**Hand-over after the visit: servo motor for a machine-tool feed axis**

The customer builds machine tools in large numbers and wants a second source for an AC servo motor with a holding brake and an absolute encoder. They would take 20,000 a year. It is a middle-priced product, but cost matters a great deal: the price is fixed each year, is expected to fall at the next talks, and allows no surcharge when a raw material jumps.

**Duty**
- 6 N m lasting at stall, 18 N m peak, 2,000 rpm, 1 kW.
- Their amplifier gives 200 V three-phase, 6.5 A lasting and 20 A peak.
- With the power off, the brake holds 8 N m. The cabinet gives it 90 V d.c., sometimes a tenth less, and at most 0.4 A.
- The encoder gives 65,536 counts a turn and keeps its count of turns on the cabinet's 6 V battery.
- The belt pulls 686 N across the shaft at the outer end of its taper. Thrust is 196 N either way.

**Fit**
- Flange with the pilot diameter and bolt circle of IEC 60072 FF165: pilot 130 h7, 4 mm high, and four 11 mm holes on a 165 mm circle. M10 socket screws go in from the motor's side with a straight key. Inside the pilot, the machine is open for 15 mm.
- Shaft 58 mm out: 1:10 taper from 16 mm, 28 mm long, Woodruff key 5 x 6.5, M10 x 1.25 end.
- Box receptacles 18-10 (power), 10SL-3 (brake) and 20-29 (signals), all on one side.
- Room behind the mounting face: 270 mm long and 160 mm square. Receptacles and their seats may reach 120 mm from the axis. Mass up to 17 kg.

**Surroundings**
Coolant splashes it all day: IP65. The air reaches 40 °C. The shaft may lie or stand. Their service people change a failed encoder on the machine, without opening the motor.

**Our side**
We are a motor works. Coils go in by hand, and we have no fitters to spare for setting each brake.

---

## What the belt and the amplifier ask

At 2,000 rpm, 1 kW is 4.8 N m, so the 6 N m at stall sizes the copper and the 18 N m sizes the magnets and torque path.

The belt acts 57.5 mm ahead of the front bearing's middle, and the bearings stand 159.5 mm apart. The front one carries 686 x (1 + 57.5/159.5) = 933 N, the rear one 247 N.

## Four choices that fix the layout

| Question | Chosen | Rejected, and why |
|---|---|---|
| Body shape | Octagon, 140 across flats | A square of 140 covers the M10 holes. A circle round the tie bolts, with the same 2.5 mm of sheet and 1.3 mm of seal outside them, needs 150 mm and strikes the M10 heads |
| Stator housing | The stack is the body | A 5 mm aluminium sleeve adds about 0.5 kg, a bored fit and a joint in the heat path |
| Magnets | Ferrite blocks between steel poles | Rare earth makes a shorter motor, but its price swings. Ferrite arcs on the surface need ground curves and face the stator's field bare |
| Brake place | Behind the flange | At the rear, its 33 W and its dust sit beside the encoder |

The octagon passes the M10 heads by 4 mm, and its corners hold the tie bolts outside the main flux path.

## Torque from ferrite

The stack is 80 mm long with an 85 mm bore and a 0.5 mm air gap. Eight poles meet 36 slots, so cogging is spread over 72 small steps a turn.

Each phase has twelve coils of 15 turns. With a winding factor of 0.945 and an estimated 0.77 mWb a pole at 100 °C, the constant is 3 x 4 x 180 x 0.945 x 0.00077 / √2 = 1.11 N m/A.

- Stall: 6 / 1.11 = 5.4 A.
- Peak: 18 / 1.11 = 16 A, or about 17 A with saturation.
- Cold magnets give an estimated 1.35 N m/A, so 1.35 x 209 / √3 = 163 V between lines at full speed.

Each turn is two 0.8 mm wires. A slot's 30 turns fill 41% of it, and the wires still pass its 2.2 mm mouth by hand. A phase holds about 52 m of this pair, 1.3 ohm hot, so copper loss at stall is 3 x 5.4² x 1.3 = 114 W.

Steel at the rotor's centre would short the magnets. A non-magnetic sleeve therefore carries the core, and non-magnetic end plates close it. Core, sleeve, plates and eight rods are bonded, so torque doesn't hang on the rivets' clamp. Both plates are keyed to the shaft.

## A shaft for 686 N

Bending peaks where the 16 mm neck ends: 686 x 31.3 / 402 = 53 MPa. Peak torque adds 18,000 / 804 = 22 MPa of shear. The most stressed notch is the Woodruff seat, with 686 x 14 / 227 = 42 MPa of bending and 18,000 / 532 = 34 MPa of shear. Notch factors of 2 and 1.6 make that √(84² + 3 x 54²) = 126 MPa, half of the 250 or so that C45 stands in rotating bending.

The front 6205 locates the shaft both ways. The rear 6204 floats against two nested wave washers of 2 x 74 x 2 = 296 N, more than the thrust and a hanging rotor together (196 + 45 N), so the shaft doesn't shift in either position.

That preload costs life. With full belt pull and thrust on a hanging shaft, the front bearing sees 0.56 x 933 + 1.6 x (296 + 196 + 45) = 1,380 N. On a 14 kN rating this gives about 8,700 h at full speed.

## A brake that nobody sets

Six springs of 83 N clamp a splined disc between armature and fixed plate. Two faces at a mean radius of 43.4 mm give 6 x 83 x 2 x 0.0434 x 0.35 = 15 N m, and 8.6 N m if the lining glazes to 0.2. At full wear the springs keep 81 N, and a glazed lining still holds 8.4 N m. Springs of 77 N would keep 75 N and hold only 7.8 N m.

The air gap is 0.2 mm: a 9.8 mm spacer less a 4.6 mm armature and a 5 mm disc. All three are ground or faced, which holds the gap within 0.04 without matching. The hot coil at 81 V should pull across 0.41 mm, leaving 0.17 mm for wear from the widest gap.

There the springs push with 6 x 81 = 486 N. Over poles of 1,320 and 3,700 mm² that asks for 366 ampere-turns, and the iron for an estimated 30 more. The coil has 1,700 turns of 0.2 mm wire and 249 ohm cold. At 81 V it gives 81 / 249 x 1,700 = 553 ampere-turns cold, and the needed 396 up to about 120 °C. With 0.19 mm wire it would fail above about 85 °C.

## An encoder at the hot end

A disc on the motor shaft would feel its heat growth across an optical gap of only 0.3 mm. The encoder therefore has its own shaft and preloaded bearings, driven by a cross coupling with 0.6 mm of end room on each side.

The disc carries 1,024 lines, each divided by 64: 65,536 counts. Ten Gray-coded tracks name the line. The board should run near 90 °C, so its controller and transceiver, which the program leaves out, are 125 °C grades.

## Coolant and leads

O-rings seal both housing joints and the cap, and gaskets the receptacles. A 1.3 mm resin skin covers the stack's edges, and sealant beds the brackets on it. A 24 x 78 x 7 seal closes the shaft.

Power leads keep slack, so that the receptacle draws out for soldering; a guard keeps that slack off the rotor. Brake leads drop through a notch to the coil. Nine signal leads end in a latching plug. A thermostat on the coil ends reports through the encoder.

## Pieces

| Pieces | Material | Process, and what it asks |
|---|---|---|
| Flange, brake housing, two brackets, encoder housing | Aluminium A380 | Die-cast, with draft and even walls; only fits, joints, seats and holes are cut |
| Stator and rotor sheets | M400-50A | Stamped, bonded by their varnish |
| Stator seal | Epoxy moulding compound (entered as bakelite) | Pressed round the stack |
| Liners, wedges, separators | Polyester (PET) laminate, class F | Cut and folded |
| Shaft | C45 | Turned, milled, seats ground, seal track hardened |
| Sleeve; plates; rods | Stainless 304 | Turned from tube; stamped and bored; headed |
| Brake body, hub, spacers | Sintered steel | Pressed, spacers ground to length; the body's pockets share one depth |
| Armature, brake plate | DC01 | Stamped, ground on both faces |
| Friction disc | Phenolic (bakelite) | Hot-pressed, linings faced |
| Bobbin, lead guard, cap | PBT-GF30 | Injection-moulded |
| Coupling | PEEK | Injection-moulded |
| Dust ring | PC | Injection-moulded |
| Encoder shaft, disc hub | Stainless 303 | Turned |
| Brake springs | Spring steel | Coiled, with closed ends |
| Two encoder boards | FR4 | Etched, placed |
| Labels | PET film | Die-cut |

Bearings, seals, spring washers, magnets, receptacles, glass disc, opto chip and fasteners are bought.

## Building and servicing it

1. Bond the stack, mould its skin, press in two spring pins, then insulate, wind and impregnate.
2. Shrink the first plate and the sleeve on the shaft, add core, magnets and second plate, and rivet the rods. Bake, magnetise and balance.
3. Add stator bracket, brake hub, housing and the flange with its finished brake. Pointed teeth help hub and disc to mesh. Press on the front bearing with the shaft backed from behind.
4. Guide this unit between centres into the stator, against the magnets' pull. Close with the rear bracket and four tie bolts, then press in the oil seal.
5. Solder and fit the receptacles, then coupling, encoder and cap.

To change the encoder, remove four cap screws, two plugs and three screws. It lifts off past the thermostat's leads through an open notch. The rotor must be held at its electrical zero while the new one is fitted.

## Check against the brief

The model that follows can't be released until the buyer has answered on the room behind the encoder and on bearing life.

| Target | Verdict |
|---|---|
| 6 and 18 N m within 6.5 and 20 A | Met by calculation: 5.4 and about 17 A |
| 2,000 rpm, 1 kW on 200 V | 163 V without load; loaded voltage to be tested |
| 40 °C air | To be tested with the brake released; the winding's 114 W and the brake's 33 W leave mainly through body and flange |
| Brake 8 N m | Not yet shown with the lining both glazed and worn: 6 x 81 x 2 x 0.0434 x 0.2 = 8.4 N m. That leaves 5% on an assumed friction, so a glazed lining's is to be measured, and the springs need a load tolerance. Under 0.19, the lining compound must change |
| Brake supply | Current met by calculation: 90 / 249 = 0.36 A with the coil at 20 °C, and less when hot; release at 81 V with a hot coil to be tested |
| No brake setting | Met, but there is no adjuster: worn linings mean a new disc |
| 686 and 196 N | Met for strength, at 126 of about 250 MPa; bearing life is the weak spot, with 8,700 h if both act constantly. Question to the buyer: how many hours are wanted, and for what share of them do both loads act? A longer life needs a 6305, whose wider hub takes the room of the brake's inner pole, so the brake's magnet must be redesigned too |
| 65,536 counts, turns kept | Counts met; keeping turns on the battery to be tested |
| Flange, shaft, receptacles | Met; the seal boss stands 10 mm into the 15 mm opening |
| 270 long, 160 square, 120 to receptacles | Met: 243, 142 and 108 mm |
| 17 kg | Estimated at 15 kg, to be weighed |
| IP65 | To be tested; behind the tie bolts' bare heads, only sealant and bonded sheets keep coolant out, so sealing washers, which aren't in the model yet, must go under the heads |
| Encoder changed on the machine | Missed inside the 270 mm room: the cap must draw back about 45 mm and has 27, so the machine must open behind the motor. Question to the buyer: can it give the missing 18 mm there? If not, encoder and cap, which are still separate in the model, must become one unit, with the thermostat's plug at its joint face: it reaches only 5.3 mm into the motor, so the 27 mm are enough |
| Price | Not costed; no rare earth, and frame and sheets come from dies. The sum for 20,000 a year is due before release, and must bear a jump in the price of 1.5 kg of copper |

design.py (build123d, millimetres) builds the pieces and their assembly, and ends with product, the parts list, where each made piece names the folder of its shop programs. Its other words: bodies: what moves as one, the first standing still; joins: how the copies of a body hold; joints: a tree, each at 0 in the pose drawn; after: joints that move first; stops: copies that meet at the end of a range; springs: their two ends; cables: drawn only; order: each copy with the way it comes from, and how far; show: about six seconds of the product at work; stands: false if it is held, hung or bolted down; mounted: what a wall, door or bench holds; part_of: the larger machine; in_place: wound, tied or threaded where it sits; carries: the load of its use; yearly: how many are made in a year; spec: the ratings, loads, sizes and flows of such a product; drives: what moves each axis; tools: tool points with their payload; tolerances: datums, sizes and fits that matter, by piece. Part 1 of 3:

FILE: design.py
"""AC servo motor: eight poles, 6 N m, taper shaft, spring-applied brake, absolute optical encoder."""
import functools
import math

from build123d import *


# The motor's own frame, seen from the rear: z runs back from the mounting face, y points to the connectors.

# Die castings
STOCK = 0.8
DRAFT, CORE_DRAFT, REAR_DRAFT = 0.75, 2, 1.5
FLANGE_DRAFT, BRACKET_DRAFT, SHALLOW_DRAFT = 1.6, 1.1, 3
EDGE_BREAK = 0.4  # on the cut edges that a hand meets

# Flange: the 130 pilot and 165 circle of IEC 60072 FF165, with four holes for M10
FLANGE_W, FLANGE_T, FLANGE_R, FLANGE_BEVEL = 142, 10, 12, 2
MOUNT_PCD, MOUNT_HOLE = 165, 11
PILOT_D, PILOT_H = 130, 4
BOSS_D, BOSS_H = 89, 10
SEAL_D, SEAL_BORE, SEAL_W = 78, 24, 7
LUG_PCD, LUG_ANGLE, LUG_HOLE, LUG_CBORE, LUG_CBORE_DEPTH, LUG_SCREW_L = 144, 60, 5.5, 10, 6.5, 55
SPIGOT_D, SPIGOT_H, SPIGOT_PLAY = 130, 5, 0.06
JOINT_RING, JOINT_GROOVE_W, JOINT_GROOVE_DEPTH = (127, 1.5), 2, 1.15
HUB_D, HUB_END, HUB_BORE = 61, 22, 45

# Body: a regular octagon
BODY_AF, BODY_R, BODY_WALL = 140, 4, 5
LUG_SIDE, LUG_R = 42, 6.5
Z_SEAM, Z_LUG_END, Z_STACK = 53, 68, 73
SHEET, SHEETS = 0.5, 160  # with its varnish; sheets are added or left out by measure, and both stacks are baked between stops to 80 +-0.1
STACK = SHEET * SHEETS
Z_REAR = Z_STACK + STACK
REAR_L, REAR_LAND, REAR_LAND_D = 37.5, 2.5, 121
REAR_H = REAR_L + REAR_LAND
Z_END = Z_REAR + REAR_H
TIE_PCD, TIE_ANGLE, TIE_HOLE, TIE_L, TIE_BOSS_D, COLUMN_R = 136, 67.5, 6.6, 130, 13, 5.6
PIN_ANGLES, PIN_D, PIN_WALL, PIN_L, PIN_DEPTH = (22.5, 201), 6, 1.2, 100, 10.5  # ISO 8752; not quite opposite, so that stack and brackets fit one way only
PARTITION_T, PARTITION_BORE, PARTITION_ROOM_D = 3.5, 40, 121

# Ball bearings: bore, outside, width, ball, number of balls
FRONT_BEARING = (25, 52, 15, 7.9, 9)  # 6205
REAR_BEARING = (20, 47, 14, 7.9, 8)  # 6204
ENCODER_BEARING = (6, 15, 5, 2.8, 7)  # 696
Z_FRONT_BEARING, Z_REAR_BEARING = 4, 164
BEARING_GRIP, BOND_GAP = 0.011, 0.02  # k5 journals, from their upper limit down; room for retaining compound
REAR_HUB_D, REAR_LIP_D, REAR_LIP_T = 55, 39, 2.5
FRONT_SHIM = (42, 51.9, 1.2)  # DIN 988, picked to fill the play between bearing and circlip

# Wave washers: bore, outside, strip, waves, fitted height, free height
REAR_WASHER, REAR_WASHERS = (39, 46.6, 0.46, 4, 2, 4), 2  # nested, 2 x 74 N/mm x 2 mm = 300 N: more than 196 N of thrust and 45 N of rotor
ENCODER_WASHER = (12.2, 14.8, 0.2, 3, 1, 1.7)  # 21 N/mm x 0.7 mm = 15 N
PRELOAD_ROOM = REAR_WASHER[4] + (REAR_WASHERS - 1) * REAR_WASHER[2]

# Circlips: groove diameter, thickness, width of the band, groove width
FRONT_BORE_CLIP = (55, 2, 4.7, 2.15)  # DIN 472 52 x 2
FRONT_SHAFT_CLIP = (23.9, 1.2, 3, 1.3)  # DIN 471 25 x 1.2
HUB_CLIP = (28.6, 1.5, 3.5, 1.6)  # DIN 471 30 x 1.5
ENCODER_CLIP = (15.7, 1, 2, 1.1)  # DIN 472 15 x 1
Z_FRONT_CLIP = Z_FRONT_BEARING - FRONT_SHIM[2] - FRONT_BORE_CLIP[1]

# Shaft: 1:10 taper with a DIN 6888 Woodruff key 5 x 6.5, M10 x 1.25 end
SHAFT_OUT, THREAD_L, THREAD_D, THREAD_PITCH = 58, 12, 10, 1.25
RELIEF_D, RELIEF_W = 8.2, 2.5
TAPER_D, TAPER_L, TAPER = 16, 28, 0.1
Z_TAPER_END = THREAD_L - SHAFT_OUT
CENTRE_D, CENTRE_PILOT, CENTRE_DEPTH = 5.3, 2.5, 6
WOODRUFF_W, WOODRUFF_H, WOODRUFF_D, WOODRUFF_SEAT, Z_WOODRUFF = 5, 6.5, 16, 4.5, -32
CORE_D, COLLAR_D, SHOULDER_D = 30, 36, 26
KEY_W, KEY_H, KEY_L, KEY_SEAT, KEY_PLAY = 8, 7, 18, 4, 0.04  # DIN 6885 A
TAIL_D, Z_TAIL, SLOT_W, SLOT_DEPTH = 16, 184, 4, 4.1
SPRING_WASHER = (10.2, 16, 2.5)  # DIN 7980
NUT_AF, NUT_H, NUT_TURN = 16, 8.4, -10

# 36 semi-closed slots, two layers of lap coils over four slots
SLOTS, BORE_D, TOOTH_W, SLOT_MOUTH = 36, 85, 4, 2.2
SLOT_TIP, SLOT_TOP, SLOT_FLOOR, SLOT_R = 43.3, 44.3, 59, 0.8
SLOT_PITCH = 360 / SLOTS
SKIN = 1.3
LINER_T, LINER_OUT, LINER_PLAY = 0.25, 3, 0.03
WEDGE_LEG, SEPARATOR_LEG = 3.2, 3  # both are cupped, and lap the liner by more than 2.5 of creepage
COIL_SPAN, COIL_LAYERS, COIL_INSET = 4, ((45, 51.4), (52.1, 58.4)), 0.6
COIL_ARM, COIL_NOSE, COIL_FAN = 15, 3.5, 4.4
PHASE_SLOTS = (0, 4, 5)  # of every nine
PHASES = {"U": (47.5, 110), "V": (51.8, 140), "W": (56, 80)}  # radius of the series link, angle of the first slot
LINK_W, LINK_GAP, SLEEVING_T = 2, 0.8, 0.4

# Rotor: sixteen ferrite magnets in two rows, set like spokes between crowned poles
POLES, AIR_GAP, CROWN_R = 8, 0.5, 35
ROTOR_R = BORE_D / 2 - AIR_GAP
ROTOR_BORE, BRIDGE = 36, 0.5
SLEEVE_PLAY, SLEEVE_L, SLEEVE_NOTCH_PLAY = 0.06, STACK - 0.4, 0.5  # shrinking on takes up half of the play
MAGNET_T, MAGNET_H, MAGNET_PLAY, MAGNET_ROWS, LIP_GAP = 10, 22, 0.1, 2, 7
MAGNET_FOOT = ROTOR_BORE / 2 + BRIDGE
ROD_PCD, ROD_D, ROD_HOLE, ROD_HEAD_D, ROD_HEAD_H = 62, 5, 5.1, 8, 2
PLATE_D, PLATE_T, PLATE_GRIP = 80, 4.76, 0.04
PLATE_KEY_H, PLATE_KEY_L, PLATE_KEY_SEAT, PLATE_KEYWAY = 5, 14, 3.1, 2  # DIN 6885-3 A, the low form

# Brake: 6 springs x 83 N x 2 faces x 43.4 mm give 15 N m at a friction of 0.35, and the rated 8 on a worn lining glazed to 0.2
Z_BRAKE = FLANGE_T
BRAKE_D, BRAKE_BORE, BRAKE_H, BRAKE_PLAY = 120, 64, 23, 0.1
GROOVE_ID, GROOVE_OD, GROOVE_DEPTH, LEAD_NOTCH = 76, 94, 18, 10
BRAKE_PCD, BRAKE_HOLE, BRAKE_SCREW_L, BRAKE_SCREW_HEAD = 104, 4.5, 45, 8.96
BRAKE_SCREWS, BRAKE_SCREW_ANGLE = 3, 30
SPRINGS, SPRING_PCD, SPRING_POCKET = 6, 107, 7.5
SPRING_D, SPRING_WIRE, SPRING_COILS, SPRING_FREE = 7, 1.2, 9, 25.1
BRAKE_GAP = 0.2  # within 0.04 from spacers, armature and disc as made; the hot coil at 81 V pulls across 0.41
SPRING_L = GROOVE_DEPTH + BRAKE_GAP
BRAKE_PLATE_BORE, BRAKE_PLATE_T = 60, 4.6
DISC_D, DISC_T, LINING_BORE, DISC_WEB_T, DISC_BOSS_D, DISC_BOSS_T = 95, 5, 78, 4, 57, 7
SPACER_D, SPACER_PLAY = 8, 0.3
SPACER_L = BRAKE_GAP + BRAKE_PLATE_T + DISC_T
Z_ARMATURE = Z_BRAKE + BRAKE_H + BRAKE_GAP
Z_DISC = Z_ARMATURE + BRAKE_PLATE_T
Z_BRAKE_PLATE = Z_DISC + DISC_T
SPLINE_TEETH, SPLINE_ROOT, SPLINE_TIP, SPLINE_W, SPLINE_PLAY = 12, 44, 50, 6, 0.15
SPLINE_LEAD = 1.5  # on each flank, of hub and disc alike
Z_HUB, HUB_L, KEYWAY_DEPTH = 25, 20, 3.3
BOBBIN_WALL, BOBBIN_H, BOBBIN_PLAY = 1.2, GROOVE_DEPTH - 0.7, 0.2
BOBBIN_ROOT_R = BOBBIN_WALL / 2
BOBBIN_MOUTH_R = BOBBIN_ROOT_R + BOBBIN_WALL
Z_BOBBIN = Z_BRAKE + BRAKE_H - GROOVE_DEPTH

# MIL-DTL-5015 box receptacles: thread, threads an inch, barrel, flange, its thickness, hole pitch, rear shell, panel hole
BRAKE_SOCKET = dict(d=15.9, tpi=24, barrel=14.3, w=25.4, t=2.8, pitch=18.3, rear=15.5, hole=16.5)  # 10SL-3
POWER_SOCKET = dict(d=28.6, tpi=18, barrel=18, w=35, t=3.2, pitch=27, rear=25, hole=26)  # 18-10
SIGNAL_SOCKET = dict(d=31.8, tpi=18, barrel=18, w=38, t=3.2, pitch=29.4, rear=29, hole=30)  # 20-29
SOCKET_REAR, SOCKET_CUP, M3_CLEAR = 7, 4, 3.4
GASKET_FREE, GASKET_T = 1.2, 1  # as cut, and screwed down
BRAKE_PINS = [(-2, 1.2), (2, 1.2), (0, -2.3)]
POWER_PINS, POWER_TURN = [(4, 4), (4, -4), (-4, -4), (-4, 4)], 180  # A to D, clockwise from the key, which is turned to the rear
SIGNAL_PINS = [(r * math.sin(math.tau * k / n), r * math.cos(math.tau * k / n)) for r, n in ((10, 12), (4.5, 5)) for k in range(n)]
SIGNAL_LETTERS = "ABCDEFGHJKLMNPRST"  # outer ring, then inner, each clockwise from the key
SIGNAL_WAYS = {"J": "+5V", "T": "GND", "S": "GND", "R": "+6V", "H": "EARTH", "F": "REQ", "G": "REQ_N", "D": "SD_N", "A": "SD"}  # in the order of the board's plug
SIGNAL_LINKS = ("JK", "TN")  # 5 V and 0 V each come on two contacts
BRAKE_PAD_W, BRAKE_PAD_Y, Z_BRAKE_PAD = 26.5, 74.5, 28
POWER_PAD_W, POWER_PAD_Y, Z_POWER_PAD = 36, 85.5, 171
EARTH_R, EARTH_BOSS_D, Z_EARTH = 37, 9, 180
GUARD_D, GUARD_BORE, GUARD_T, GUARD_RIM_H, Z_GUARD = 88, 57, 1.6, 4, 168
GUARD_PCD, GUARD_ANGLE, GUARD_BOSS_D, GUARD_SEAT_D = 66, 22.5, 6.6, 10

# Encoder, from the rear bracket's end face
ENCODER_D, ENCODER_FLANGE_T, ENCODER_SPIGOT_D, ENCODER_SPIGOT_H = 81, 3.5, 47, 4
ENCODER_PCD, ENCODER_SCREW_ANGLES = 74, (45, 135, 270)
LEAD_R, LEAD_HOLE, LEAD_GAP = 38.5, 5, 8.4
RING_D, RING_WALL, ENCODER_RIM_H, RING_H = 66, 2, 10, 16.5
COLUMN_PCD, COLUMN_ANGLES, COLUMN_D = 56, (90, 210, 330), 7
ENCODER_HUB_D, ENCODER_HUB_H, ENCODER_SEAT = 22, 15.5, 3
ENCODER_SHOULDER_D, ENCODER_HEAD_L, SLOT_LEAD = 8.4, 5.6, 0.4
ENCODER_SPACER = (6, 8, ENCODER_CLIP[1] + ENCODER_WASHER[4])
DISC_SHIM = (6, 8, 0.3)  # picked to set the optical gap within 0.05
COUPLING_T, COUPLING_GAP, COUPLING_BORE, TONGUE_H = 2.5, 0.6, 6, 4
TONGUE_GRIP, TONGUE_SLIT, TONGUE_LIP, TONGUE_BEAD = 0.09, 1.05, 0.85, 0.2
DISC_HUB_D, DISC_HUB_NOSE, DISC_HUB_T, DISC_HUB_PILOT = 20, 1.2, 1.5, 2.5
# Ten Gray-coded tracks name the line, to within a quarter of its pitch; 1024 lines, read in opposed pairs and divided by 64, give 65,536 counts.
# Light that is parallel within 1 degree blurs a pitch of 0.108 by 0.01 across the optical gap.
CODE_D, CODE_BORE, CODE_T, TRACK_R, OPTICAL_GAP = 42, 12, 1.1, 17.6, 0.3
SENSOR_SIZE, RETICLE_SIZE = (5, 7, 1), (3.6, 5.8, 0.6)
BOARD_T, DETECTOR_SCREWS, DETECTOR_HOLE = 1.6, ((-15, -20.5), (15, -20.5)), 2.5  # beyond the disc, with play to align the sensor by its signals
DETECTOR_W, DETECTOR_INNER, DETECTOR_OUTER = 37, 12.5, 29.5
HEADER_PINS, HEADER_PITCH, HEADER_R, HEADER_HOLE = 7, 1.27, 26.7, 0.65
EMITTER_D, EMITTER_FLANGE_D, EMITTER_H = 7.4, 8.2, 6.2
EMITTER_PITCH, EMITTER_HOLE, EMITTER_SEAT, EMITTER_BLOCK_T = 2.54, 0.9, 1.2, 3.5
SIGNAL_PLUG_AT, THERMOSTAT_PLUG_AT = (0, 17), (25, 0)
Z_ENCODER_BEARING = Z_END + ENCODER_SEAT
Z_ENCODER_SPACER = Z_ENCODER_BEARING + ENCODER_BEARING[2]
Z_ENCODER_BEARINGS = (Z_ENCODER_BEARING, Z_ENCODER_SPACER + ENCODER_SPACER[2])
Z_DISC_HUB = Z_ENCODER_BEARINGS[1] + ENCODER_BEARING[2] + DISC_SHIM[2]
Z_CODE = Z_DISC_HUB + DISC_HUB_NOSE + DISC_HUB_T
DETECTOR_H = Z_CODE - Z_END - OPTICAL_GAP - RETICLE_SIZE[2] - SENSOR_SIZE[2] - BOARD_T
Z_ENCODER_SHAFT = Z_TAIL + COUPLING_T + 2 * COUPLING_GAP
Z_BOARD = Z_END + ENCODER_RIM_H + RING_H

# Encoder cap
CAP_AF, CAP_H, CAP_WALL, CAP_RIM_AF, CAP_RIM_H = 88, 50, 2.5, 112, 5.5
CAP_PCD, CAP_ANGLE = 110, 65
CAP_RING, CAP_GROOVE_R, CAP_GROOVE_W, CAP_GROOVE_DEPTH = (95, 2), 50, 2.7, 1.5  # stretched 2.4% onto the inner wall, the ring stays in the cap
CAP_SEAT_Y, CAP_SOCKET_Z = 48, 28.5
INSERT_D, INSERT_L = 4, 4

# Labels on the upper chamfer: length, (width,) station of the front edge
LABEL_T, LABEL_ANGLE = 0.15, 135
WARNING_LABEL, SERIAL_LABEL = (72, 79), (16, 42, 139)
LABEL_WRAP = 4

PITCH = {2: 0.4, 3: 0.5, 4: 0.7, 5: 0.8, 6: 1}
CAP_HEAD = {3: (5.5, 2.5), 4: (7, 3), 5: (8.5, 4), 6: (10, 5)}  # ISO 4762: head, key
PAN_HEAD = {2: (4, 1.6), 3: (5.6, 2.4)}  # ISO 7045: across, high
M3_WASHER, M4_WASHER = (3.2, 7, 0.5), (4.3, 9, 0.5)  # DIN 137
ON_FLOOR = (Align.CENTER, Align.CENTER, Align.MIN)
HANGING = (Align.CENTER, Align.CENTER, Align.MAX)


def polar(r, angle):
    return r * math.cos(math.radians(angle)), r * math.sin(math.radians(angle))


def ring_of(pcd, count, first=0):
    return [polar(pcd / 2, first + k * 360 / count) for k in range(count)]


def square_of(pitch):
    return [(x * pitch / 2, y * pitch / 2) for x, y in ((1, 1), (-1, 1), (-1, -1), (1, -1))]


def turned_by(points, angle):
    c, s = polar(1, angle)
    return [(x * c - y * s, x * s + y * c, *r) for x, y, *r in points]


def outline(points, plane=Plane.XY):
    """A sketch through corners (x, y) or (x, y, corner radius)."""
    twice_area = sum(a[0] * b[1] - b[0] * a[1] for a, b in zip(points, points[1:] + points[:1]))
    points = points if twice_area > 0 else points[::-1]
    with BuildSketch(plane) as sketch:
        Polygon(*[p[:2] for p in points], align=None)
        for radius in {p[2] for p in points if len(p) > 2}:
            corners = [Vector(*p[:2]) for p in points if p[2:] == (radius,)]
            fillet([v for v in sketch.vertices() if any((Vector(v) - c).length < 1e-6 for c in corners)], radius)
    return sketch.sketch


def section(points):
    """The half section of a round piece, through corners (r, z) or (r, z, corner radius)."""
    return outline(points, Plane.XZ)


def level(z):
    return Plane.XY.offset(z)


def topside(y, z):
    """A plane that faces the connectors' way."""
    return Plane(origin=(0, y, z), x_dir=(1, 0, 0), z_dir=(0, 1, 0))


def faces_on(part, plane):
    """The faces of a part that lie in a plane, the largest first."""
    return part.faces().filter_by(plane).filter_by(lambda face: abs(plane.to_local_coords(face.center()).Z) < 1e-4).sort_by(SortBy.AREA, reverse=True)


def rims(part, *planes):
    """The outer edges of those faces."""
    return list(dict.fromkeys(edge for plane in planes for face in faces_on(part, plane) for edge in face.outer_wire().edges()))


def outermost(face, count):
    """The edges of the openings in a face that lie furthest from the axis."""
    return face.inner_wires().sort_by(lambda wire: wire.center(CenterOf.MASS).length)[-count:].edges()


def octagon(af, r):
    return [(*polar(af / 2 / math.cos(math.pi / 8), 22.5 + 45 * k), r) for k in range(8)]


def lugged(af):
    """The octagon with a screw lug at one end of every other side."""
    h, side = af / 2, af / 2 * math.tan(math.pi / 8)
    quarter = [(side, -h, BODY_R), (h + side - LUG_SIDE, -LUG_SIDE, 2), (h, -LUG_SIDE, LUG_R)]
    return [p for k in range(4) for p in turned_by(quarter, 90 * k)]


def drill_point(d):
    return d / 2 / math.tan(math.radians(59))


def tapped(d, depth):
    """The room of a blind tapped hole under z = 0, drilled three pitches deeper than its thread."""
    core, floor = (d - PITCH[d]) / 2, -depth - 3 * PITCH[d]
    with BuildPart() as hole:
        revolve(section([(0, 0), (d / 2, 0), (d / 2, -depth), (core, -depth), (core, floor), (0, floor - drill_point(2 * core))]), Axis.Z)
    return hole.part


def reamed(d, depth):
    """The room of a blind pin hole under z = 0."""
    with BuildPart() as hole:
        revolve(section([(0, 0), (d / 2 + 0.4, 0), (d / 2, -0.4), (d / 2, -depth), (d / 2 - 0.1, -depth), (d / 2 - 0.1, -depth - 1), (0, -depth - 1 - drill_point(d - 0.2))]), Axis.Z)
    return hole.part


def cored(d, z0, z1):
    """The room of a long cored hole: two tapered pins that meet half way."""
    waist = d / 2 - (z1 - z0) / 2 * math.tan(math.radians(CORE_DRAFT))
    with BuildPart() as hole:
        revolve(section([(0, z0), (d / 2, z0), (waist, (z0 + z1) / 2), (d / 2, z1), (0, z1)]), Axis.Z)
    return hole.part


def core_pin(d, depth):
    """The room of a blind cored hole under z = 0."""
    with BuildPart() as hole:
        revolve(section([(0, 0), (d / 2, 0), (d / 2 - depth * math.tan(math.radians(CORE_DRAFT)), -depth, 0.6), (0, -depth)]), Axis.Z)
    return hole.part


LUGS = ring_of(LUG_PCD, 4, LUG_ANGLE)
TIES = ring_of(TIE_PCD, 4, TIE_ANGLE)
PINS = [polar(TIE_PCD / 2, a) for a in PIN_ANGLES]
MOUNTS = ring_of(MOUNT_PCD, 4, 45)
RODS = ring_of(ROD_PCD, POLES, 180 / POLES)
BRAKE_HOLES = ring_of(BRAKE_PCD, BRAKE_SCREWS, BRAKE_SCREW_ANGLE)
SPRING_HOLES = ring_of(SPRING_PCD, SPRINGS)
CAP_HOLES = ring_of(CAP_PCD, 4, CAP_ANGLE)
ENCODER_HOLES = [polar(ENCODER_PCD / 2, a) for a in ENCODER_SCREW_ANGLES]
COLUMNS = [polar(COLUMN_PCD / 2, a) for a in COLUMN_ANGLES]
GUARD_HOLES = ring_of(GUARD_PCD, 2, GUARD_ANGLE)
LEAD_AT = (LEAD_R, 0)
HEADER_AT = [((k - (HEADER_PINS - 1) / 2) * HEADER_PITCH, -HEADER_R) for k in range(HEADER_PINS)]
EMITTER_AT = [(side * EMITTER_PITCH / 2, -TRACK_R) for side in (-1, 1)]


def bracket_room(z):
    """The inside of a bracket at its joint face: an even wall, with columns for the tie bolts and stack pins."""
    with BuildSketch(level(z)) as room:
        add(outline(octagon(BODY_AF - 2 * BODY_WALL, 8)))
        with Locations(*TIES, *PINS):
            Circle(COLUMN_R, mode=Mode.SUBTRACT)
        fillet([v for v in room.vertices() if any((Vector(v) - Vector(*c)).length < COLUMN_R + 0.01 for c in TIES + PINS)], 2)
    return room.sketch


# ---------------------------------------------------------------- frame

SPIGOT_R = (SPIGOT_D - SPIGOT_PLAY) / 2
JOINT_GROOVE_R = SPIGOT_R - JOINT_GROOVE_DEPTH
JOINT_LAND = (SPIGOT_H - JOINT_GROOVE_W) / 2
JOINT_RING_FITTED = JOINT_GROOVE_R + SPIGOT_D / 2 - JOINT_RING[1]  # stretched onto its groove, it presses on root and bore alike
Z_BEARING_MOUTH = -1.5
Z_BEARING_SHOULDER = Z_FRONT_BEARING + FRONT_BEARING[2]
BRAKE_THREAD = 8.8


# Pockets in the back of the plate, each side of the land that the brake housing bears on
CORNER_RECESS = [(44.2, 68.2, 0.8), (44.2, 56.2, 1.5), (68.2, 32.2, 1), (68.2, 52.5, 0.8), (62.5, 48.8, 4), (55.6, 48.8, 6), (48.8, 55.6, 6), (48.8, 62.5, 4), (52.5, 68.2, 0.8)]
SIDE_RECESS = [(66, -4, 0.7), (68.4, -4, 0.7), (68.4, 28.4, 3), (41.2, 55.6, 1), (35.6, 55.6, 0.6), (43, 50, 20), (51.5, 41.4, 20), (61, 25.5, 20), (65.2, 11, 20)]
LUG_RECESS = [(65.8, -8, 0.7), (68.4, -8, 0.7), (68.4, -28, 1), (60, -28, 1), (64, -17, 20)]


def flange_recesses():
    with BuildSketch(level(FLANGE_T + STOCK)) as recesses:
        with PolarLocations(0, 4):
            for recess in (CORNER_RECESS, SIDE_RECESS, LUG_RECESS):
                add(outline(recess))
    return recesses.sketch


@functools.cache
def flange_casting():
    s, bearing_r, seat_r, back = STOCK, FRONT_BEARING[1] / 2, (BRAKE_D + BRAKE_PLAY) / 2, FLANGE_T + STOCK
    bosses = ring_of(BRAKE_PCD, 2 * BRAKE_SCREWS, BRAKE_SCREW_ANGLE)
    with BuildPart() as casting:
        with BuildSketch(level(back)):
            RectangleRounded(FLANGE_W, FLANGE_W, FLANGE_R)
        extrude(amount=FLANGE_BEVEL - back, taper=FLANGE_DRAFT)
        extrude(casting.faces().sort_by(Axis.Z)[0], amount=FLANGE_BEVEL + s, taper=35)
        extrude(flange_recesses(), amount=-5.4, taper=SHALLOW_DRAFT, mode=Mode.SUBTRACT)
        # pilot, seal boss and spigot
        revolve(section([(0, -BOSS_H - s), (BOSS_D / 2 + 0.3, -BOSS_H - s), (BOSS_D / 2 + 0.6, -PILOT_H - s, 1.2), (PILOT_D / 2 + 0.3, -PILOT_H - s), (PILOT_D / 2 + 0.5, -s, 0.6), (PILOT_D / 2 + 2, -s),
                         (PILOT_D / 2 + 2, 0), (SPIGOT_R + 0.6, 0), (SPIGOT_R + 0.6, back), (SPIGOT_R + 0.3, back + SPIGOT_H), (0, back + SPIGOT_H)]), Axis.Z)
        # cored from the rear, round the bearing hub, with six ribs and the bosses that carry the brake
        revolve(section([(0, 3), (HUB_D / 2 + 5, 3, 3), (SEAL_D / 2 + 1, 0, 3), (seat_r - 1, 0, 1), (seat_r - 0.3, back + SPIGOT_H + 1), (0, back + SPIGOT_H + 1)]), Axis.Z, mode=Mode.SUBTRACT)
        revolve(section([(0, -1), (HUB_D / 2 + 3, -1), (HUB_D / 2 + 3, 3), (HUB_D / 2 + 0.7, 3, 1.5), (HUB_D / 2, HUB_END, 1.5), (0, HUB_END)]), Axis.Z)
        with BuildSketch(level(-1)):
            with PolarLocations((HUB_D + BRAKE_D) / 4, len(bosses), BRAKE_SCREW_ANGLE):
                Rectangle((BRAKE_D - HUB_D) / 2 + 4, 3.6)
        extrude(amount=Z_BRAKE - 1, taper=3)
        with BuildSketch(level(-1)):
            with Locations(*bosses):
                Circle(4.8)
        extrude(amount=back + 1, taper=2)
        # cored holes
        revolve(section([(0, -BOSS_H - 1), (SEAL_D / 2 - 0.3, -BOSS_H - 1), (SEAL_D / 2 - 0.7, SEAL_W - BOSS_H - s, 1), (bearing_r - 0.2, SEAL_W - BOSS_H - s),
                         (bearing_r - 0.9, Z_BEARING_SHOULDER - s, 1), (HUB_BORE / 2 - 0.5, Z_BEARING_SHOULDER - s), (HUB_BORE / 2 - s, HUB_END), (0, HUB_END)]), Axis.Z, mode=Mode.SUBTRACT)
        with Locations(*[(x, y, back) for x, y in bosses]):
            add(core_pin(3, 10), mode=Mode.SUBTRACT)
        with Locations(*[(x, y, -s) for x, y in MOUNTS]):
            Cone(MOUNT_HOLE / 2 - 0.2, MOUNT_HOLE / 2 - 0.8, back + s, align=ON_FLOOR, mode=Mode.SUBTRACT)
        with Locations(*[(x, y, -s) for x, y in LUGS]):
            Cone(LUG_CBORE / 2 - 0.2, LUG_CBORE / 2 - 0.6, LUG_CBORE_DEPTH + 0.3, align=ON_FLOOR, mode=Mode.SUBTRACT)
    return casting.part


FLANGE_FACE = [(SEAL_D / 2, -BOSS_H), (BOSS_D / 2 - 0.6, -BOSS_H), (BOSS_D / 2, 0.6 - BOSS_H), (BOSS_D / 2, -PILOT_H, 1.2),
               (PILOT_D / 2 - 0.6, -PILOT_H), (PILOT_D / 2, 0.6 - PILOT_H), (PILOT_D / 2, 0, 0.4), (FLANGE_W * 0.7, 0)]
FLANGE_BORE = [(SEAL_D / 2 + 0.4, -BOSS_H), (SEAL_D / 2, 0.8 - BOSS_H), (SEAL_D / 2, SEAL_W - BOSS_H, 0.4), (SEAL_D / 2 - 3, SEAL_W - BOSS_H), (SEAL_D / 2 - 4.5, Z_BEARING_MOUTH),
               (FRONT_BEARING[1] / 2 + 0.6, Z_BEARING_MOUTH), (FRONT_BEARING[1] / 2, Z_BEARING_MOUTH + 0.6), (FRONT_BEARING[1] / 2, Z_BEARING_SHOULDER, 0.4),
               (HUB_BORE / 2, Z_BEARING_SHOULDER), (HUB_BORE / 2, HUB_END)]
FLANGE_SPIGOT = [(BRAKE_D / 2, FLANGE_T + SPIGOT_H), (SPIGOT_R - 0.4, FLANGE_T + SPIGOT_H), (SPIGOT_R, FLANGE_T + SPIGOT_H - 0.7), (SPIGOT_R, FLANGE_T, 0.4), (FLANGE_W * 0.7, FLANGE_T)]
FLANGE_SEAT = [((BRAKE_D + BRAKE_PLAY) / 2 + 0.5, FLANGE_T + SPIGOT_H), ((BRAKE_D + BRAKE_PLAY) / 2, FLANGE_T + SPIGOT_H - 0.5), ((BRAKE_D + BRAKE_PLAY) / 2, Z_BRAKE, 0.4), (BRAKE_PCD / 2 - 5.5, Z_BRAKE)]


def cut_away(profile, z):
    """What the lathe takes off between a profile and the level z."""
    return section([(profile[0][0], z), *profile, (profile[-1][0], z)])


def bored_out(profile, before=2):
    """What a boring bar takes out inside a profile."""
    first, last = profile[0][1], profile[-1][1]
    way = math.copysign(before, first - last)
    return section([(0, first + way), (profile[0][0], first + way), *profile, (0, last)])


def groove(r0, r1, z, width):
    return section([(r0, z), (r1, z), (r1, z + width), (r0, z + width)])


def make_flange():
    with BuildPart() as flange:
        add(flange_casting())
        for turned in (cut_away(FLANGE_FACE, -BOSS_H - 2), bored_out(FLANGE_BORE), cut_away(FLANGE_SPIGOT, HUB_END), cut_away(FLANGE_SEAT, HUB_END),
                       groove(HUB_BORE / 2, FRONT_BORE_CLIP[0] / 2, Z_FRONT_CLIP, FRONT_BORE_CLIP[3]),
                       groove(JOINT_GROOVE_R, SPIGOT_R + 1, FLANGE_T + JOINT_LAND, JOINT_GROOVE_W)):
            revolve(turned, Axis.Z, mode=Mode.SUBTRACT)
        with Locations(*MOUNTS):
            Hole(MOUNT_HOLE / 2)
        with Locations(*LUGS):
            Hole(LUG_HOLE / 2)
            Cylinder(LUG_CBORE / 2, LUG_CBORE_DEPTH, align=ON_FLOOR, mode=Mode.SUBTRACT)
        with Locations(*[(x, y, Z_BRAKE) for x, y in BRAKE_HOLES]):
            add(tapped(4, BRAKE_THREAD), mode=Mode.SUBTRACT)
        # holes and counterbores in front; rim, holes and corner pockets behind
        front, back = (faces_on(flange, level(z))[0] for z in (0, FLANGE_T))
        chamfer([*outermost(front, len(MOUNTS + LUGS)), *back.outer_wire().edges(), *outermost(back, 2 * len(MOUNTS))], EDGE_BREAK)
    return flange.part


HOUSING_L = Z_SEAM - FLANGE_T
HOUSING_BORE = [(SPIGOT_D / 2 + 0.5, 0), (SPIGOT_D / 2, 0.8), (SPIGOT_D / 2, HOUSING_L - 0.8), (SPIGOT_D / 2 + 0.5, HOUSING_L)]
SOCKET_THREAD = 7
HOUSING_RIM = lugged(BODY_AF + 0.6)
BRAKE_PAD_FOOT, BRAKE_PAD_FOOT_Y, BRAKE_PAD_R = BRAKE_PAD_W + 0.4, BODY_AF / 2 - 1, 3


def corner_cores(z):
    """Slots that keep the wall even behind the eight edges."""
    with BuildSketch(level(z)) as slots:
        with PolarLocations(SPIGOT_D / 2 + 4.3, 4, 22.5):
            SlotOverall(13, 4.4, rotation=90)
        with PolarLocations(SPIGOT_D / 2 + 4.3, 4, TIE_ANGLE + 1):
            SlotOverall(9, 4.4, rotation=90)
    return slots.sketch


@functools.cache
def brake_housing_casting():
    s, pad = STOCK, Z_BRAKE_PAD - FLANGE_T
    with BuildPart() as casting:
        extrude(outline(HOUSING_RIM, level(-s)), amount=HOUSING_L + 2 * s, taper=DRAFT)
        with BuildSketch(topside(BRAKE_PAD_FOOT_Y, pad)):
            RectangleRounded(BRAKE_PAD_FOOT, BRAKE_PAD_FOOT, BRAKE_PAD_R)
        extrude(amount=BRAKE_PAD_Y + s - BRAKE_PAD_FOOT_Y, taper=CORE_DRAFT)
        add(cored(SPIGOT_D - 0.6, -s, HOUSING_L + s), mode=Mode.SUBTRACT)
        for z, way in ((-s, 1), (HOUSING_L + s, -1)):
            extrude(corner_cores(z), amount=way * (HOUSING_L / 2 + s), taper=CORE_DRAFT, mode=Mode.SUBTRACT)
        with Locations(topside(BRAKE_PAD_Y + s, pad)):
            Cone(BRAKE_SOCKET["hole"] / 2 - 1, BRAKE_SOCKET["hole"] / 2 - 0.4, 15, align=HANGING, mode=Mode.SUBTRACT)
            with Locations(*square_of(BRAKE_SOCKET["pitch"])):
                add(core_pin(2.3, 8.5), mode=Mode.SUBTRACT)
        with Locations(*LUGS):
            add(cored(LUG_HOLE - 0.4, -s, HOUSING_L + s), mode=Mode.SUBTRACT)
    return casting.part


def make_brake_housing():
    with BuildPart() as housing:
        add(brake_housing_casting())
        split(bisect_by=level(0), keep=Keep.TOP)
        split(bisect_by=level(HOUSING_L), keep=Keep.BOTTOM)
        revolve(bored_out(HOUSING_BORE), Axis.Z, mode=Mode.SUBTRACT)
        with Locations(*LUGS):
            Hole(LUG_HOLE / 2)
        with Locations(topside(BRAKE_PAD_Y, Z_BRAKE_PAD - FLANGE_T)):
            Box(2 * BRAKE_PAD_W, 2 * BRAKE_PAD_W, 2, align=ON_FLOOR, mode=Mode.SUBTRACT)
            Hole(BRAKE_SOCKET["hole"] / 2, 15)
            with Locations(*square_of(BRAKE_SOCKET["pitch"])):
                add(tapped(3, SOCKET_THREAD), mode=Mode.SUBTRACT)
        chamfer(rims(housing, level(0), level(HOUSING_L), topside(BRAKE_PAD_Y, 0)), EDGE_BREAK)
    return housing.part


BRACKET_L = Z_STACK - Z_SEAM
BRACKET_SPIGOT = [(0, -SPIGOT_H), (SPIGOT_R - 0.4, -SPIGOT_H), (SPIGOT_R, 0.7 - SPIGOT_H), (SPIGOT_R, 0, 0.4), (FLANGE_W * 0.6, 0)]
TIE_THREAD, LUG_THREAD = 12, 10
BRACKET_AF = BODY_AF + 0.3


@functools.cache
def stator_bracket_casting():
    s, floor = STOCK, PARTITION_T - SPIGOT_H
    with BuildPart() as casting:
        extrude(outline(lugged(BRACKET_AF), level(-s)), amount=Z_LUG_END - Z_SEAM + s, taper=BRACKET_DRAFT)
        fillet(casting.edges().group_by(Axis.Z)[-1], 2)
        extrude(outline(octagon(BRACKET_AF, BODY_R), level(-s)), amount=BRACKET_L + 2 * s, taper=BRACKET_DRAFT)
        revolve(section([(0, -SPIGOT_H - s), (SPIGOT_R + 0.5, -SPIGOT_H - s), (SPIGOT_R + s, 0), (0, 0)]), Axis.Z)
        # room for the front coil ends, and a partition that keeps brake dust out of the air gap
        extrude(bracket_room(BRACKET_L + s), amount=3.5 - BRACKET_L - s, taper=CORE_DRAFT + 0.5, mode=Mode.SUBTRACT)
        revolve(section([(0, -SPIGOT_H - 1), (PARTITION_BORE / 2 - 0.2, -SPIGOT_H - 1), (PARTITION_BORE / 2 + 0.2, floor, 1), (PARTITION_ROOM_D / 2, floor, 2),
                         (PARTITION_ROOM_D / 2 + 0.5, 4), (0, 4)]), Axis.Z, mode=Mode.SUBTRACT)
        for places, d in ((TIES, 4.6), (PINS, PIN_D - 0.6)):
            with Locations(*[(x, y, BRACKET_L + s) for x, y in places]):
                add(core_pin(d, 15.6), mode=Mode.SUBTRACT)
        with Locations(*[Location((x, y, -s), (180, 0, 0)) for x, y in LUGS]):
            add(core_pin(3.9, 13), mode=Mode.SUBTRACT)
    return casting.part


def make_stator_bracket():
    with BuildPart() as bracket:
        add(stator_bracket_casting())
        split(bisect_by=level(BRACKET_L), keep=Keep.BOTTOM)
        revolve(cut_away(BRACKET_SPIGOT, -SPIGOT_H - 2), Axis.Z, mode=Mode.SUBTRACT)
        revolve(groove(JOINT_GROOVE_R, SPIGOT_R + 1, JOINT_LAND - SPIGOT_H, JOINT_GROOVE_W), Axis.Z, mode=Mode.SUBTRACT)
        with Locations(*[Location((x, y, 0), (180, 0, 0)) for x, y in LUGS]):
            add(tapped(5, LUG_THREAD), mode=Mode.SUBTRACT)
        with Locations(*[(x, y, BRACKET_L) for x, y in TIES]):
            add(tapped(6, TIE_THREAD), mode=Mode.SUBTRACT)
        with Locations(*[(x, y, BRACKET_L) for x, y in PINS]):
            add(reamed(PIN_D, PIN_DEPTH), mode=Mode.SUBTRACT)
        chamfer(rims(bracket, level(0)), EDGE_BREAK)
    return bracket.part


REAR_HUB_START = Z_REAR_BEARING - Z_REAR - 1
REAR_FLOOR = Z_REAR_BEARING + REAR_BEARING[2] + PRELOAD_ROOM - Z_REAR
REAR_WALL_T = 4.5
REAR_WALL_Z = REAR_H - REAR_WALL_T
REAR_BORE = [(REAR_BEARING[1] / 2 + 0.8, REAR_HUB_START), (REAR_BEARING[1] / 2 + 0.01, REAR_HUB_START + 0.8), (REAR_BEARING[1] / 2 + 0.01, REAR_FLOOR, 0.4), (REAR_LIP_D / 2 - 0.5, REAR_FLOOR)]
ENCODER_SEAT_BORE = [(ENCODER_SPIGOT_D / 2 + 0.5, REAR_H), (ENCODER_SPIGOT_D / 2, REAR_H - 0.5), (ENCODER_SPIGOT_D / 2, REAR_H - ENCODER_SPIGOT_H - 1, 0.4), (ENCODER_SPIGOT_D / 2 - 1.5, REAR_H - ENCODER_SPIGOT_H - 1)]
CAP_THREAD, EARTH_THREAD, GUARD_THREAD = 5.5, 8.5, 7.5
POWER_PAD_FOOT, REAR_LAND_FOOT = POWER_PAD_W + 0.3, REAR_L - 3


def power_pocket():
    """The room under the power receptacle, between its four screw bosses."""
    with BuildSketch(topside(POWER_PAD_Y + 1.2, Z_POWER_PAD - Z_REAR)) as pocket:
        Rectangle(POWER_SOCKET["hole"] + 2.5, POWER_SOCKET["hole"] + 2.5)
        with Locations(*square_of(POWER_SOCKET["pitch"])):
            Circle(3, mode=Mode.SUBTRACT)
        fillet(pocket.vertices(), 1.5)
    return pocket.sketch


@functools.cache
def rear_bracket_casting():
    s, bearing_r, lip = STOCK, REAR_BEARING[1] / 2, REAR_FLOOR + REAR_LIP_T
    with BuildPart() as casting:
        extrude(outline(octagon(BODY_AF, BODY_R), level(-s)), amount=REAR_L + s, taper=DRAFT)
        fillet(casting.edges().group_by(Axis.Z)[-1], 2)
        with BuildSketch(level(-s)):
            with Locations((0, BRAKE_PAD_Y)):
                RectangleRounded(POWER_PAD_FOOT, 2 * (POWER_PAD_Y + s + 0.2 - BRAKE_PAD_Y), 1)
        extrude(amount=POWER_PAD_W + s, taper=DRAFT)
        with BuildSketch(level(REAR_LAND_FOOT)):
            Circle(REAR_LAND_D / 2)
            with Locations(*TIES):
                Circle(TIE_BOSS_D / 2)
        extrude(amount=REAR_H + s - REAR_LAND_FOOT, taper=SHALLOW_DRAFT)
        # the inside: bearing hub, ribs, screw bosses, earth boss and the lead guard's bosses
        with BuildPart(mode=Mode.SUBTRACT) as room:
            extrude(bracket_room(-s), amount=REAR_WALL_Z + s, taper=REAR_DRAFT)
            fillet(room.edges().group_by(Axis.Z)[-1], 0.9)
        inside = level(REAR_WALL_Z + 0.5).rotated((180, 0, 0))
        revolve(section([(0, REAR_HUB_START), (REAR_HUB_D / 2, REAR_HUB_START, 1.5), (REAR_HUB_D / 2 + 0.7, REAR_WALL_Z, 1.5), (REAR_HUB_D / 2 + 3, REAR_WALL_Z), (REAR_HUB_D / 2 + 3, REAR_H), (0, REAR_H)]), Axis.Z)
        with BuildSketch(inside):
            with PolarLocations(TIE_PCD / 3 + 2, 8, 22.5):
                Rectangle(TIE_PCD / 3 - 4, 3)
        extrude(amount=5, taper=4)
        with BuildSketch(inside):
            with Locations(*[(x, -y) for x, y in CAP_HOLES]):
                Circle(3.4)
        extrude(amount=5.8, taper=4)
        with BuildSketch(inside):
            with Locations((0, -EARTH_R)):
                Circle(EARTH_BOSS_D / 2 + 0.5)
        extrude(amount=REAR_WALL_Z + 0.5 + Z_REAR - Z_EARTH + s, taper=CORE_DRAFT)
        with BuildSketch(level(Z_GUARD - Z_REAR - s)):
            SlotCenterToCenter(GUARD_PCD, GUARD_BOSS_D, rotation=GUARD_ANGLE)
        extrude(amount=REAR_WALL_Z + 0.5 + Z_REAR - Z_GUARD + s, taper=-REAR_DRAFT)
        # cored holes
        revolve(section([(0, 0), (bearing_r - 0.1, 0), (bearing_r - 0.9, REAR_FLOOR - s, 1), (REAR_LIP_D / 2 + 0.2, REAR_FLOOR - s), (REAR_LIP_D / 2, lip),
                         (ENCODER_SPIGOT_D / 2 - 0.9, lip, 1), (ENCODER_SPIGOT_D / 2 - 0.3, REAR_H + 1), (0, REAR_H + 1)]), Axis.Z, mode=Mode.SUBTRACT)
        extrude(power_pocket(), amount=-24, taper=1.2, mode=Mode.SUBTRACT)
        with Locations(*TIES):
            add(cored(TIE_HOLE - 0.4, -s, REAR_H + s), mode=Mode.SUBTRACT)
        with Locations(*[Location((x, y, -s), (180, 0, 0)) for x, y in PINS]):
            add(core_pin(PIN_D - 0.6, 15.6), mode=Mode.SUBTRACT)
        with Locations(*[(x, y, REAR_L + 0.5) for x, y in PINS]):
            add(core_pin(5.6, 20), mode=Mode.SUBTRACT)
        with Locations(Location((0, EARTH_R, Z_EARTH - Z_REAR - s), (180, 0, 0))):
            add(core_pin(3, 10), mode=Mode.SUBTRACT)
        with Locations(*[Location((x, y, Z_GUARD - Z_REAR - s), (180, 0, 0)) for x, y in GUARD_HOLES]):
            add(core_pin(2.3, 7), mode=Mode.SUBTRACT)
    return casting.part


def make_rear_bracket():
    with BuildPart() as bracket:
        add(rear_bracket_casting())
        split(bisect_by=level(0), keep=Keep.TOP)
        split(bisect_by=level(REAR_H), keep=Keep.BOTTOM)
        for bore in (REAR_BORE, ENCODER_SEAT_BORE):
            revolve(bored_out(bore), Axis.Z, mode=Mode.SUBTRACT)
        with Locations(*TIES):
            Hole(TIE_HOLE / 2)
        with Locations(*ENCODER_HOLES):
            Hole(3 / 2)
        with Locations(LEAD_AT):
            Hole(LEAD_HOLE / 2)
        with Locations(*[(x, y, REAR_H) for x, y in CAP_HOLES]):
            add(tapped(3, CAP_THREAD), mode=Mode.SUBTRACT)
        with Locations(*[Location((x, y, 0), (180, 0, 0)) for x, y in PINS]):
            add(reamed(PIN_D, PIN_DEPTH), mode=Mode.SUBTRACT)
        with Locations(Location((0, EARTH_R, Z_EARTH - Z_REAR), (180, 0, 0))):
            Cylinder(EARTH_BOSS_D / 2 + 1, 2, align=ON_FLOOR, mode=Mode.SUBTRACT)
            add(tapped(4, EARTH_THREAD), mode=Mode.SUBTRACT)
        with Locations(*[Location((x, y, Z_GUARD - Z_REAR), (180, 0, 0)) for x, y in GUARD_HOLES]):
            Cylinder(GUARD_SEAT_D / 2, 2, align=ON_FLOOR, mode=Mode.SUBTRACT)
            add(tapped(3, GUARD_THREAD), mode=Mode.SUBTRACT)
        with Locations(topside(POWER_PAD_Y, Z_POWER_PAD - Z_REAR)):
            Box(2 * POWER_PAD_W, 2 * POWER_PAD_W, 2, align=ON_FLOOR, mode=Mode.SUBTRACT)
            with Locations(*square_of(POWER_SOCKET["pitch"])):
                add(tapped(3, SOCKET_THREAD), mode=Mode.SUBTRACT)
        chamfer(rims(bracket, level(0), level(REAR_H), topside(POWER_PAD_Y, 0)), EDGE_BREAK)
    return bracket.part


def make_lead_guard():
    """Closes the ring between bearing hub and coil ends, so that no lead can reach the rotor; its rim points at the leads."""
    r = GUARD_D / 2
    with BuildPart() as guard:
        revolve(section([(GUARD_BORE / 2, 0), (r, 0), (r - 0.1, GUARD_RIM_H, 0.5), (r - GUARD_T + 0.1, GUARD_RIM_H, 0.5), (r - GUARD_T, GUARD_T, 0.6), (GUARD_BORE / 2, GUARD_T)]), Axis.Z)
        with PolarLocations(GUARD_BORE / 2, 2, GUARD_ANGLE):
            Box(1.6, GUARD_BOSS_D + 2, 2 * GUARD_RIM_H, mode=Mode.SUBTRACT)
        with Locations(*GUARD_HOLES):
            Hole(M3_CLEAR / 2)
    return guard.part


# ---------------------------------------------------------------- stator

def slot_half_width(r):
    """Between parallel teeth, r along the slot's centre line."""
    half = math.radians(SLOT_PITCH / 2)
    return r * math.tan(half) - TOOTH_W / 2 / math.cos(half)


SLOT_SIDE = [(BORE_D / 2 - 1, SLOT_MOUTH / 2), (SLOT_TIP, SLOT_MOUTH / 2), (SLOT_TOP, slot_half_width(SLOT_TOP)), (SLOT_FLOOR, slot_half_width(SLOT_FLOOR), SLOT_R)]
SLOT = [(x, -y, *r) for x, y, *r in SLOT_SIDE] + SLOT_SIDE[::-1]


LAMINATION_RIM = octagon(BODY_AF - 2 * SKIN, BODY_R - SKIN)


def make_stator_lamination():
    with BuildPart() as lamination:
        with BuildSketch():
            add(outline(LAMINATION_RIM))
            Circle(BORE_D / 2, mode=Mode.SUBTRACT)
            with PolarLocations(0, SLOTS):
                add(outline(SLOT), mode=Mode.SUBTRACT)
            with Locations(*TIES):
                Circle(TIE_HOLE / 2, mode=Mode.SUBTRACT)
            with Locations(*PINS):
                Circle(PIN_D / 2, mode=Mode.SUBTRACT)
        extrude(amount=SHEET)
    return lamination.part


def make_stator_seal():
    """A resin skin, moulded over the stack, that keeps coolant from between the sheets; a corner of it points along y."""
    with BuildPart() as skin:
        extrude(outline(turned_by(octagon(BODY_AF, BODY_R), 22.5)), amount=STACK)
        extrude(outline(turned_by(LAMINATION_RIM, 22.5)), amount=STACK, mode=Mode.SUBTRACT)
    return skin.part


LINER_L = STACK + 2 * LINER_OUT
LINER_TIP = SLOT_TOP + 0.1


LAYER_R = (COIL_LAYERS[0][1] + COIL_LAYERS[1][0] - LINER_T) / 2
# Films folded to a U: radius of the base and of the legs' tips, distance from the teeth, corner radius
LINER = (SLOT_FLOOR - LINER_PLAY, LINER_TIP, LINER_PLAY, SLOT_R - LINER_PLAY)
WEDGE = (LINER_TIP, LINER_TIP + WEDGE_LEG, 2 * LINER_PLAY + LINER_T, 0.55)
SEPARATOR = (LAYER_R, LAYER_R + SEPARATOR_LEG, *WEDGE[2:])


def film_side(film, depth=0):
    """Tip and corner of one leg, at a depth under the film's outer face."""
    base, tip, inset, corner = film
    base += math.copysign(depth, tip - base)
    across = (inset + depth) / math.cos(math.radians(SLOT_PITCH / 2))
    return [(tip, slot_half_width(tip) - across), (base, slot_half_width(base) - across, corner - depth)]


def film_section(film):
    outer, inner = film_side(film), film_side(film, LINER_T)
    flipped = lambda side: [(x, -y, *r) for x, y, *r in side]
    return outline(flipped(outer) + outer[::-1] + inner + flipped(inner)[::-1])


def make_slot_liner():
    with BuildPart() as liner:
        extrude(film_section(LINER), amount=LINER_L)
    return liner.part


def make_slot_wedge():
    """Cups the upper coil side, inside the liner's legs."""
    with BuildPart() as wedge:
        extrude(film_section(WEDGE), amount=LINER_L)
    return wedge.part


def make_slot_separator():
    """Cups the lower coil side, and parts it from the upper one."""
    with BuildPart() as separator:
        extrude(film_section(SEPARATOR), amount=LINER_L)
    return separator.part


def bundle(r0, r1, z, angle, fan=COIL_FAN):
    """A section of a coil side: fanned out in the coil end, or without a fan packed in its slot."""
    half = (lambda r: r * math.tan(math.radians(fan))) if fan else (lambda r: slot_half_width(r) - COIL_INSET)
    return outline(turned_by([(r0, -half(r0)), (r1, -half(r1)), (r1, half(r1)), (r0, half(r0))], angle), level(z))


NOSE_ANGLE, COIL_STRAIGHT = COIL_SPAN * SLOT_PITCH / 2, LINER_OUT + 0.3


def coil_arm(slot):
    """Distances from the stack and angles, from a slot to the coil's nose."""
    return [(COIL_STRAIGHT + 2 + (COIL_ARM - COIL_STRAIGHT - 2) * k / 3, slot + (NOSE_ANGLE - slot) * (1 + 3 * k) / 10) for k in range(4)]


@functools.cache
def lap_coil():
    """One coil: in at the top of a slot, back at the bottom of the fourth slot on."""
    with BuildPart() as coil:
        for layer, slot in zip(COIL_LAYERS, (0, 2 * NOSE_ANGLE)):
            arm = [(COIL_STRAIGHT, slot, 0)] + [(z, a, COIL_FAN) for z, a in coil_arm(slot)]
            loft([bundle(*layer, -z, a, f) for z, a, f in arm[::-1]] + [bundle(*layer, STACK + z, a, f) for z, a, f in arm], ruled=True)
        inner, outer = COIL_LAYERS[0][0], COIL_LAYERS[1][1]
        for z, way in ((-COIL_ARM, -1), (STACK + COIL_ARM, 1)):
            loft([bundle(inner + draw, outer - draw, z + way * rise, NOSE_ANGLE) for draw, rise in ((0, 0), (0.3, COIL_NOSE - 1.2), (1.4, COIL_NOSE))], ruled=True)
    return coil.part

Z_LINK = STACK + COIL_ARM + COIL_NOSE + LINK_GAP
PHASE_COILS = [k * SLOT_PITCH for k in range(SLOTS) if k % 9 in PHASE_SLOTS]
LINK_START, LINK_END = (PHASE_COILS[k] + NOSE_ANGLE for k in (0, -1))


def make_phase_winding(phase):
    """Twelve coils of one phase, between its lead at the first coil and the star point at the last."""
    r = PHASES[phase][0]
    with BuildPart() as winding:
        with Locations(*[Rot(0, 0, a) for a in PHASE_COILS]):
            add(lap_coil())
        with Locations(*[Rot(0, 0, a + LINK_START) * Pos(r, 0, Z_LINK) for a in PHASE_COILS]):
            Box(LINK_W - 0.4, LINK_W, 2 * LINK_GAP + 0.4)
        with BuildSketch(Plane.XZ.rotated((0, 0, LINK_START - 2))):
            with Locations((r, Z_LINK + LINK_W / 2)):
                Rectangle(LINK_W, LINK_W)
        revolve(axis=Axis.Z, revolution_arc=LINK_END - LINK_START + 4)
    return winding.part


def make_link_sleeve(phase):
    """Glass sleeving on the series links, between the joints at their ends."""
    r, bare = PHASES[phase][0], 6
    with BuildPart() as sleeve:
        with BuildSketch(Plane.XZ.rotated((0, 0, LINK_START + bare))):
            with Locations((r, Z_LINK + LINK_W / 2)):
                RectangleRounded(LINK_W + 2 * SLEEVING_T, LINK_W + 2 * SLEEVING_T, SLEEVING_T)
                Rectangle(LINK_W + 0.1, LINK_W + 0.1, mode=Mode.SUBTRACT)
        revolve(axis=Axis.Z, revolution_arc=LINK_END - LINK_START - 2 * bare)
        with Locations(*[Rot(0, 0, a + LINK_START) * Pos(r, 0, Z_LINK) for a in PHASE_COILS[1:-1]]):
            Box(LINK_W - 0.2, LINK_W + 0.2, 2 * LINK_GAP, mode=Mode.SUBTRACT)
    return sleeve.part


PHASE_OF_SLOT = {round(angle + a) % 360: phase for phase, (_, angle) in PHASES.items() for a in PHASE_COILS}
PHASE_BORDERS = [a + SLOT_PITCH / 2 for a, phase in sorted(PHASE_OF_SLOT.items()) if phase != PHASE_OF_SLOT[(a + SLOT_PITCH) % 360]]
PAPER_R, PAPER_FAN = 51.65, 0.2


def make_phase_paper(way):
    """In the front (-1) or rear (1) coil ends: it parts the two layers, and each group of coils from the next phase's."""
    middle, inner, outer = PAPER_R + LINER_T / 2, COIL_LAYERS[0][0], COIL_LAYERS[1][1]
    with BuildPart() as leaves:
        for span, slot in (((inner, middle - 0.05), 0), ((middle + 0.05, outer), 2 * NOSE_ANGLE)):
            loft([bundle(*span, way * z, a, PAPER_FAN) for z, a in coil_arm(slot)], ruled=True)
        loft([bundle(inner, outer, way * z, NOSE_ANGLE, PAPER_FAN) for z in (COIL_ARM, COIL_ARM + COIL_NOSE)])
    with BuildPart() as paper:
        revolve(section([(PAPER_R, way * LINER_OUT), (PAPER_R + LINER_T, way * LINER_OUT), (PAPER_R + LINER_T, way * (COIL_ARM - 0.1)), (PAPER_R, way * (COIL_ARM - 0.1))]), Axis.Z)
        with Locations(*[Rot(0, 0, a) for a in PHASE_BORDERS]):
            add(leaves.part)
    return paper.part


THERMOSTAT_SIZE, BINDING_W, BINDING_T = (3.6, 7, 12), 8, 0.3
THERMOSTAT_ROOM = tuple(size + 2 * SLEEVING_T for size in THERMOSTAT_SIZE[:2])
COIL_END_R = COIL_LAYERS[1][1] / math.cos(math.radians(COIL_FAN))
THERMOSTAT_X = COIL_LAYERS[1][1] + THERMOSTAT_ROOM[0] / 2


def make_thermostat():
    with BuildPart() as thermostat:
        Box(*THERMOSTAT_SIZE, align=HANGING)
        fillet(thermostat.edges().filter_by(Axis.Z), 1)
    return thermostat.part


def make_thermostat_sleeve():
    """A closed cap of reinforced insulation between the winding and the encoder's circuit; it laps the sleeving on the leads."""
    with BuildPart() as sleeve:
        with BuildSketch(level(-THERMOSTAT_SIZE[2] - SLEEVING_T)):
            RectangleRounded(*THERMOSTAT_ROOM, 1 + SLEEVING_T)
        extrude(amount=THERMOSTAT_SIZE[2] + SLEEVING_T + 2)
        with BuildSketch(level(-THERMOSTAT_SIZE[2])):
            RectangleRounded(*THERMOSTAT_SIZE[:2], 1)
        extrude(amount=THERMOSTAT_SIZE[2] + 2, mode=Mode.SUBTRACT)
    return sleeve.part


def make_coil_end_binding():
    """Tape round the rear coil ends, which holds the thermostat on them."""
    with BuildPart() as binding:
        with BuildSketch():
            Circle(COIL_END_R)
            with Locations((THERMOSTAT_X, 0)):
                Rectangle(*THERMOSTAT_ROOM)
            offset(amount=BINDING_T, kind=Kind.INTERSECTION)
            Circle(COIL_END_R, mode=Mode.SUBTRACT)
            with Locations((THERMOSTAT_X, 0)):
                Rectangle(*THERMOSTAT_ROOM, mode=Mode.SUBTRACT)
        extrude(amount=BINDING_W)
    return binding.part


# ---------------------------------------------------------------- rotor

Z_COLLAR, Z_ROTOR_END = Z_STACK - PLATE_T, Z_REAR + PLATE_T
Z_KEY = Z_HUB + HUB_L / 2
Z_PLATE_KEYS = (Z_COLLAR + PLATE_T / 2, Z_REAR + PLATE_T / 2)
TIP_R = TAPER_D / 2 - TAPER_L * TAPER / 2
FRONT_JOURNAL_R, REAR_JOURNAL_R = ((size[0] + BEARING_GRIP) / 2 for size in (FRONT_BEARING, REAR_BEARING))
SHAFT_FRONT = [(THREAD_D / 2 - 1, -SHAFT_OUT), (THREAD_D / 2, 1 - SHAFT_OUT), (THREAD_D / 2, Z_TAPER_END), (TIP_R - 0.3, Z_TAPER_END), (TIP_R + 0.015, Z_TAPER_END + 0.3),
               (TAPER_D / 2, Z_TAPER_END + TAPER_L), (TAPER_D / 2, -BOSS_H - 2.5, 4), (SEAL_BORE / 2, -BOSS_H),
               (SEAL_BORE / 2, -1.5), (FRONT_JOURNAL_R, 0), (FRONT_JOURNAL_R, Z_BEARING_SHOULDER, 0.4),
               (CORE_D / 2 - 0.5, Z_BEARING_SHOULDER), (CORE_D / 2, Z_BEARING_SHOULDER + 0.5), (CORE_D / 2, Z_HUB + HUB_L, 0.4),
               (COLLAR_D / 2 - 0.5, Z_HUB + HUB_L), (COLLAR_D / 2, Z_HUB + HUB_L + 0.5), (COLLAR_D / 2, Z_COLLAR)]
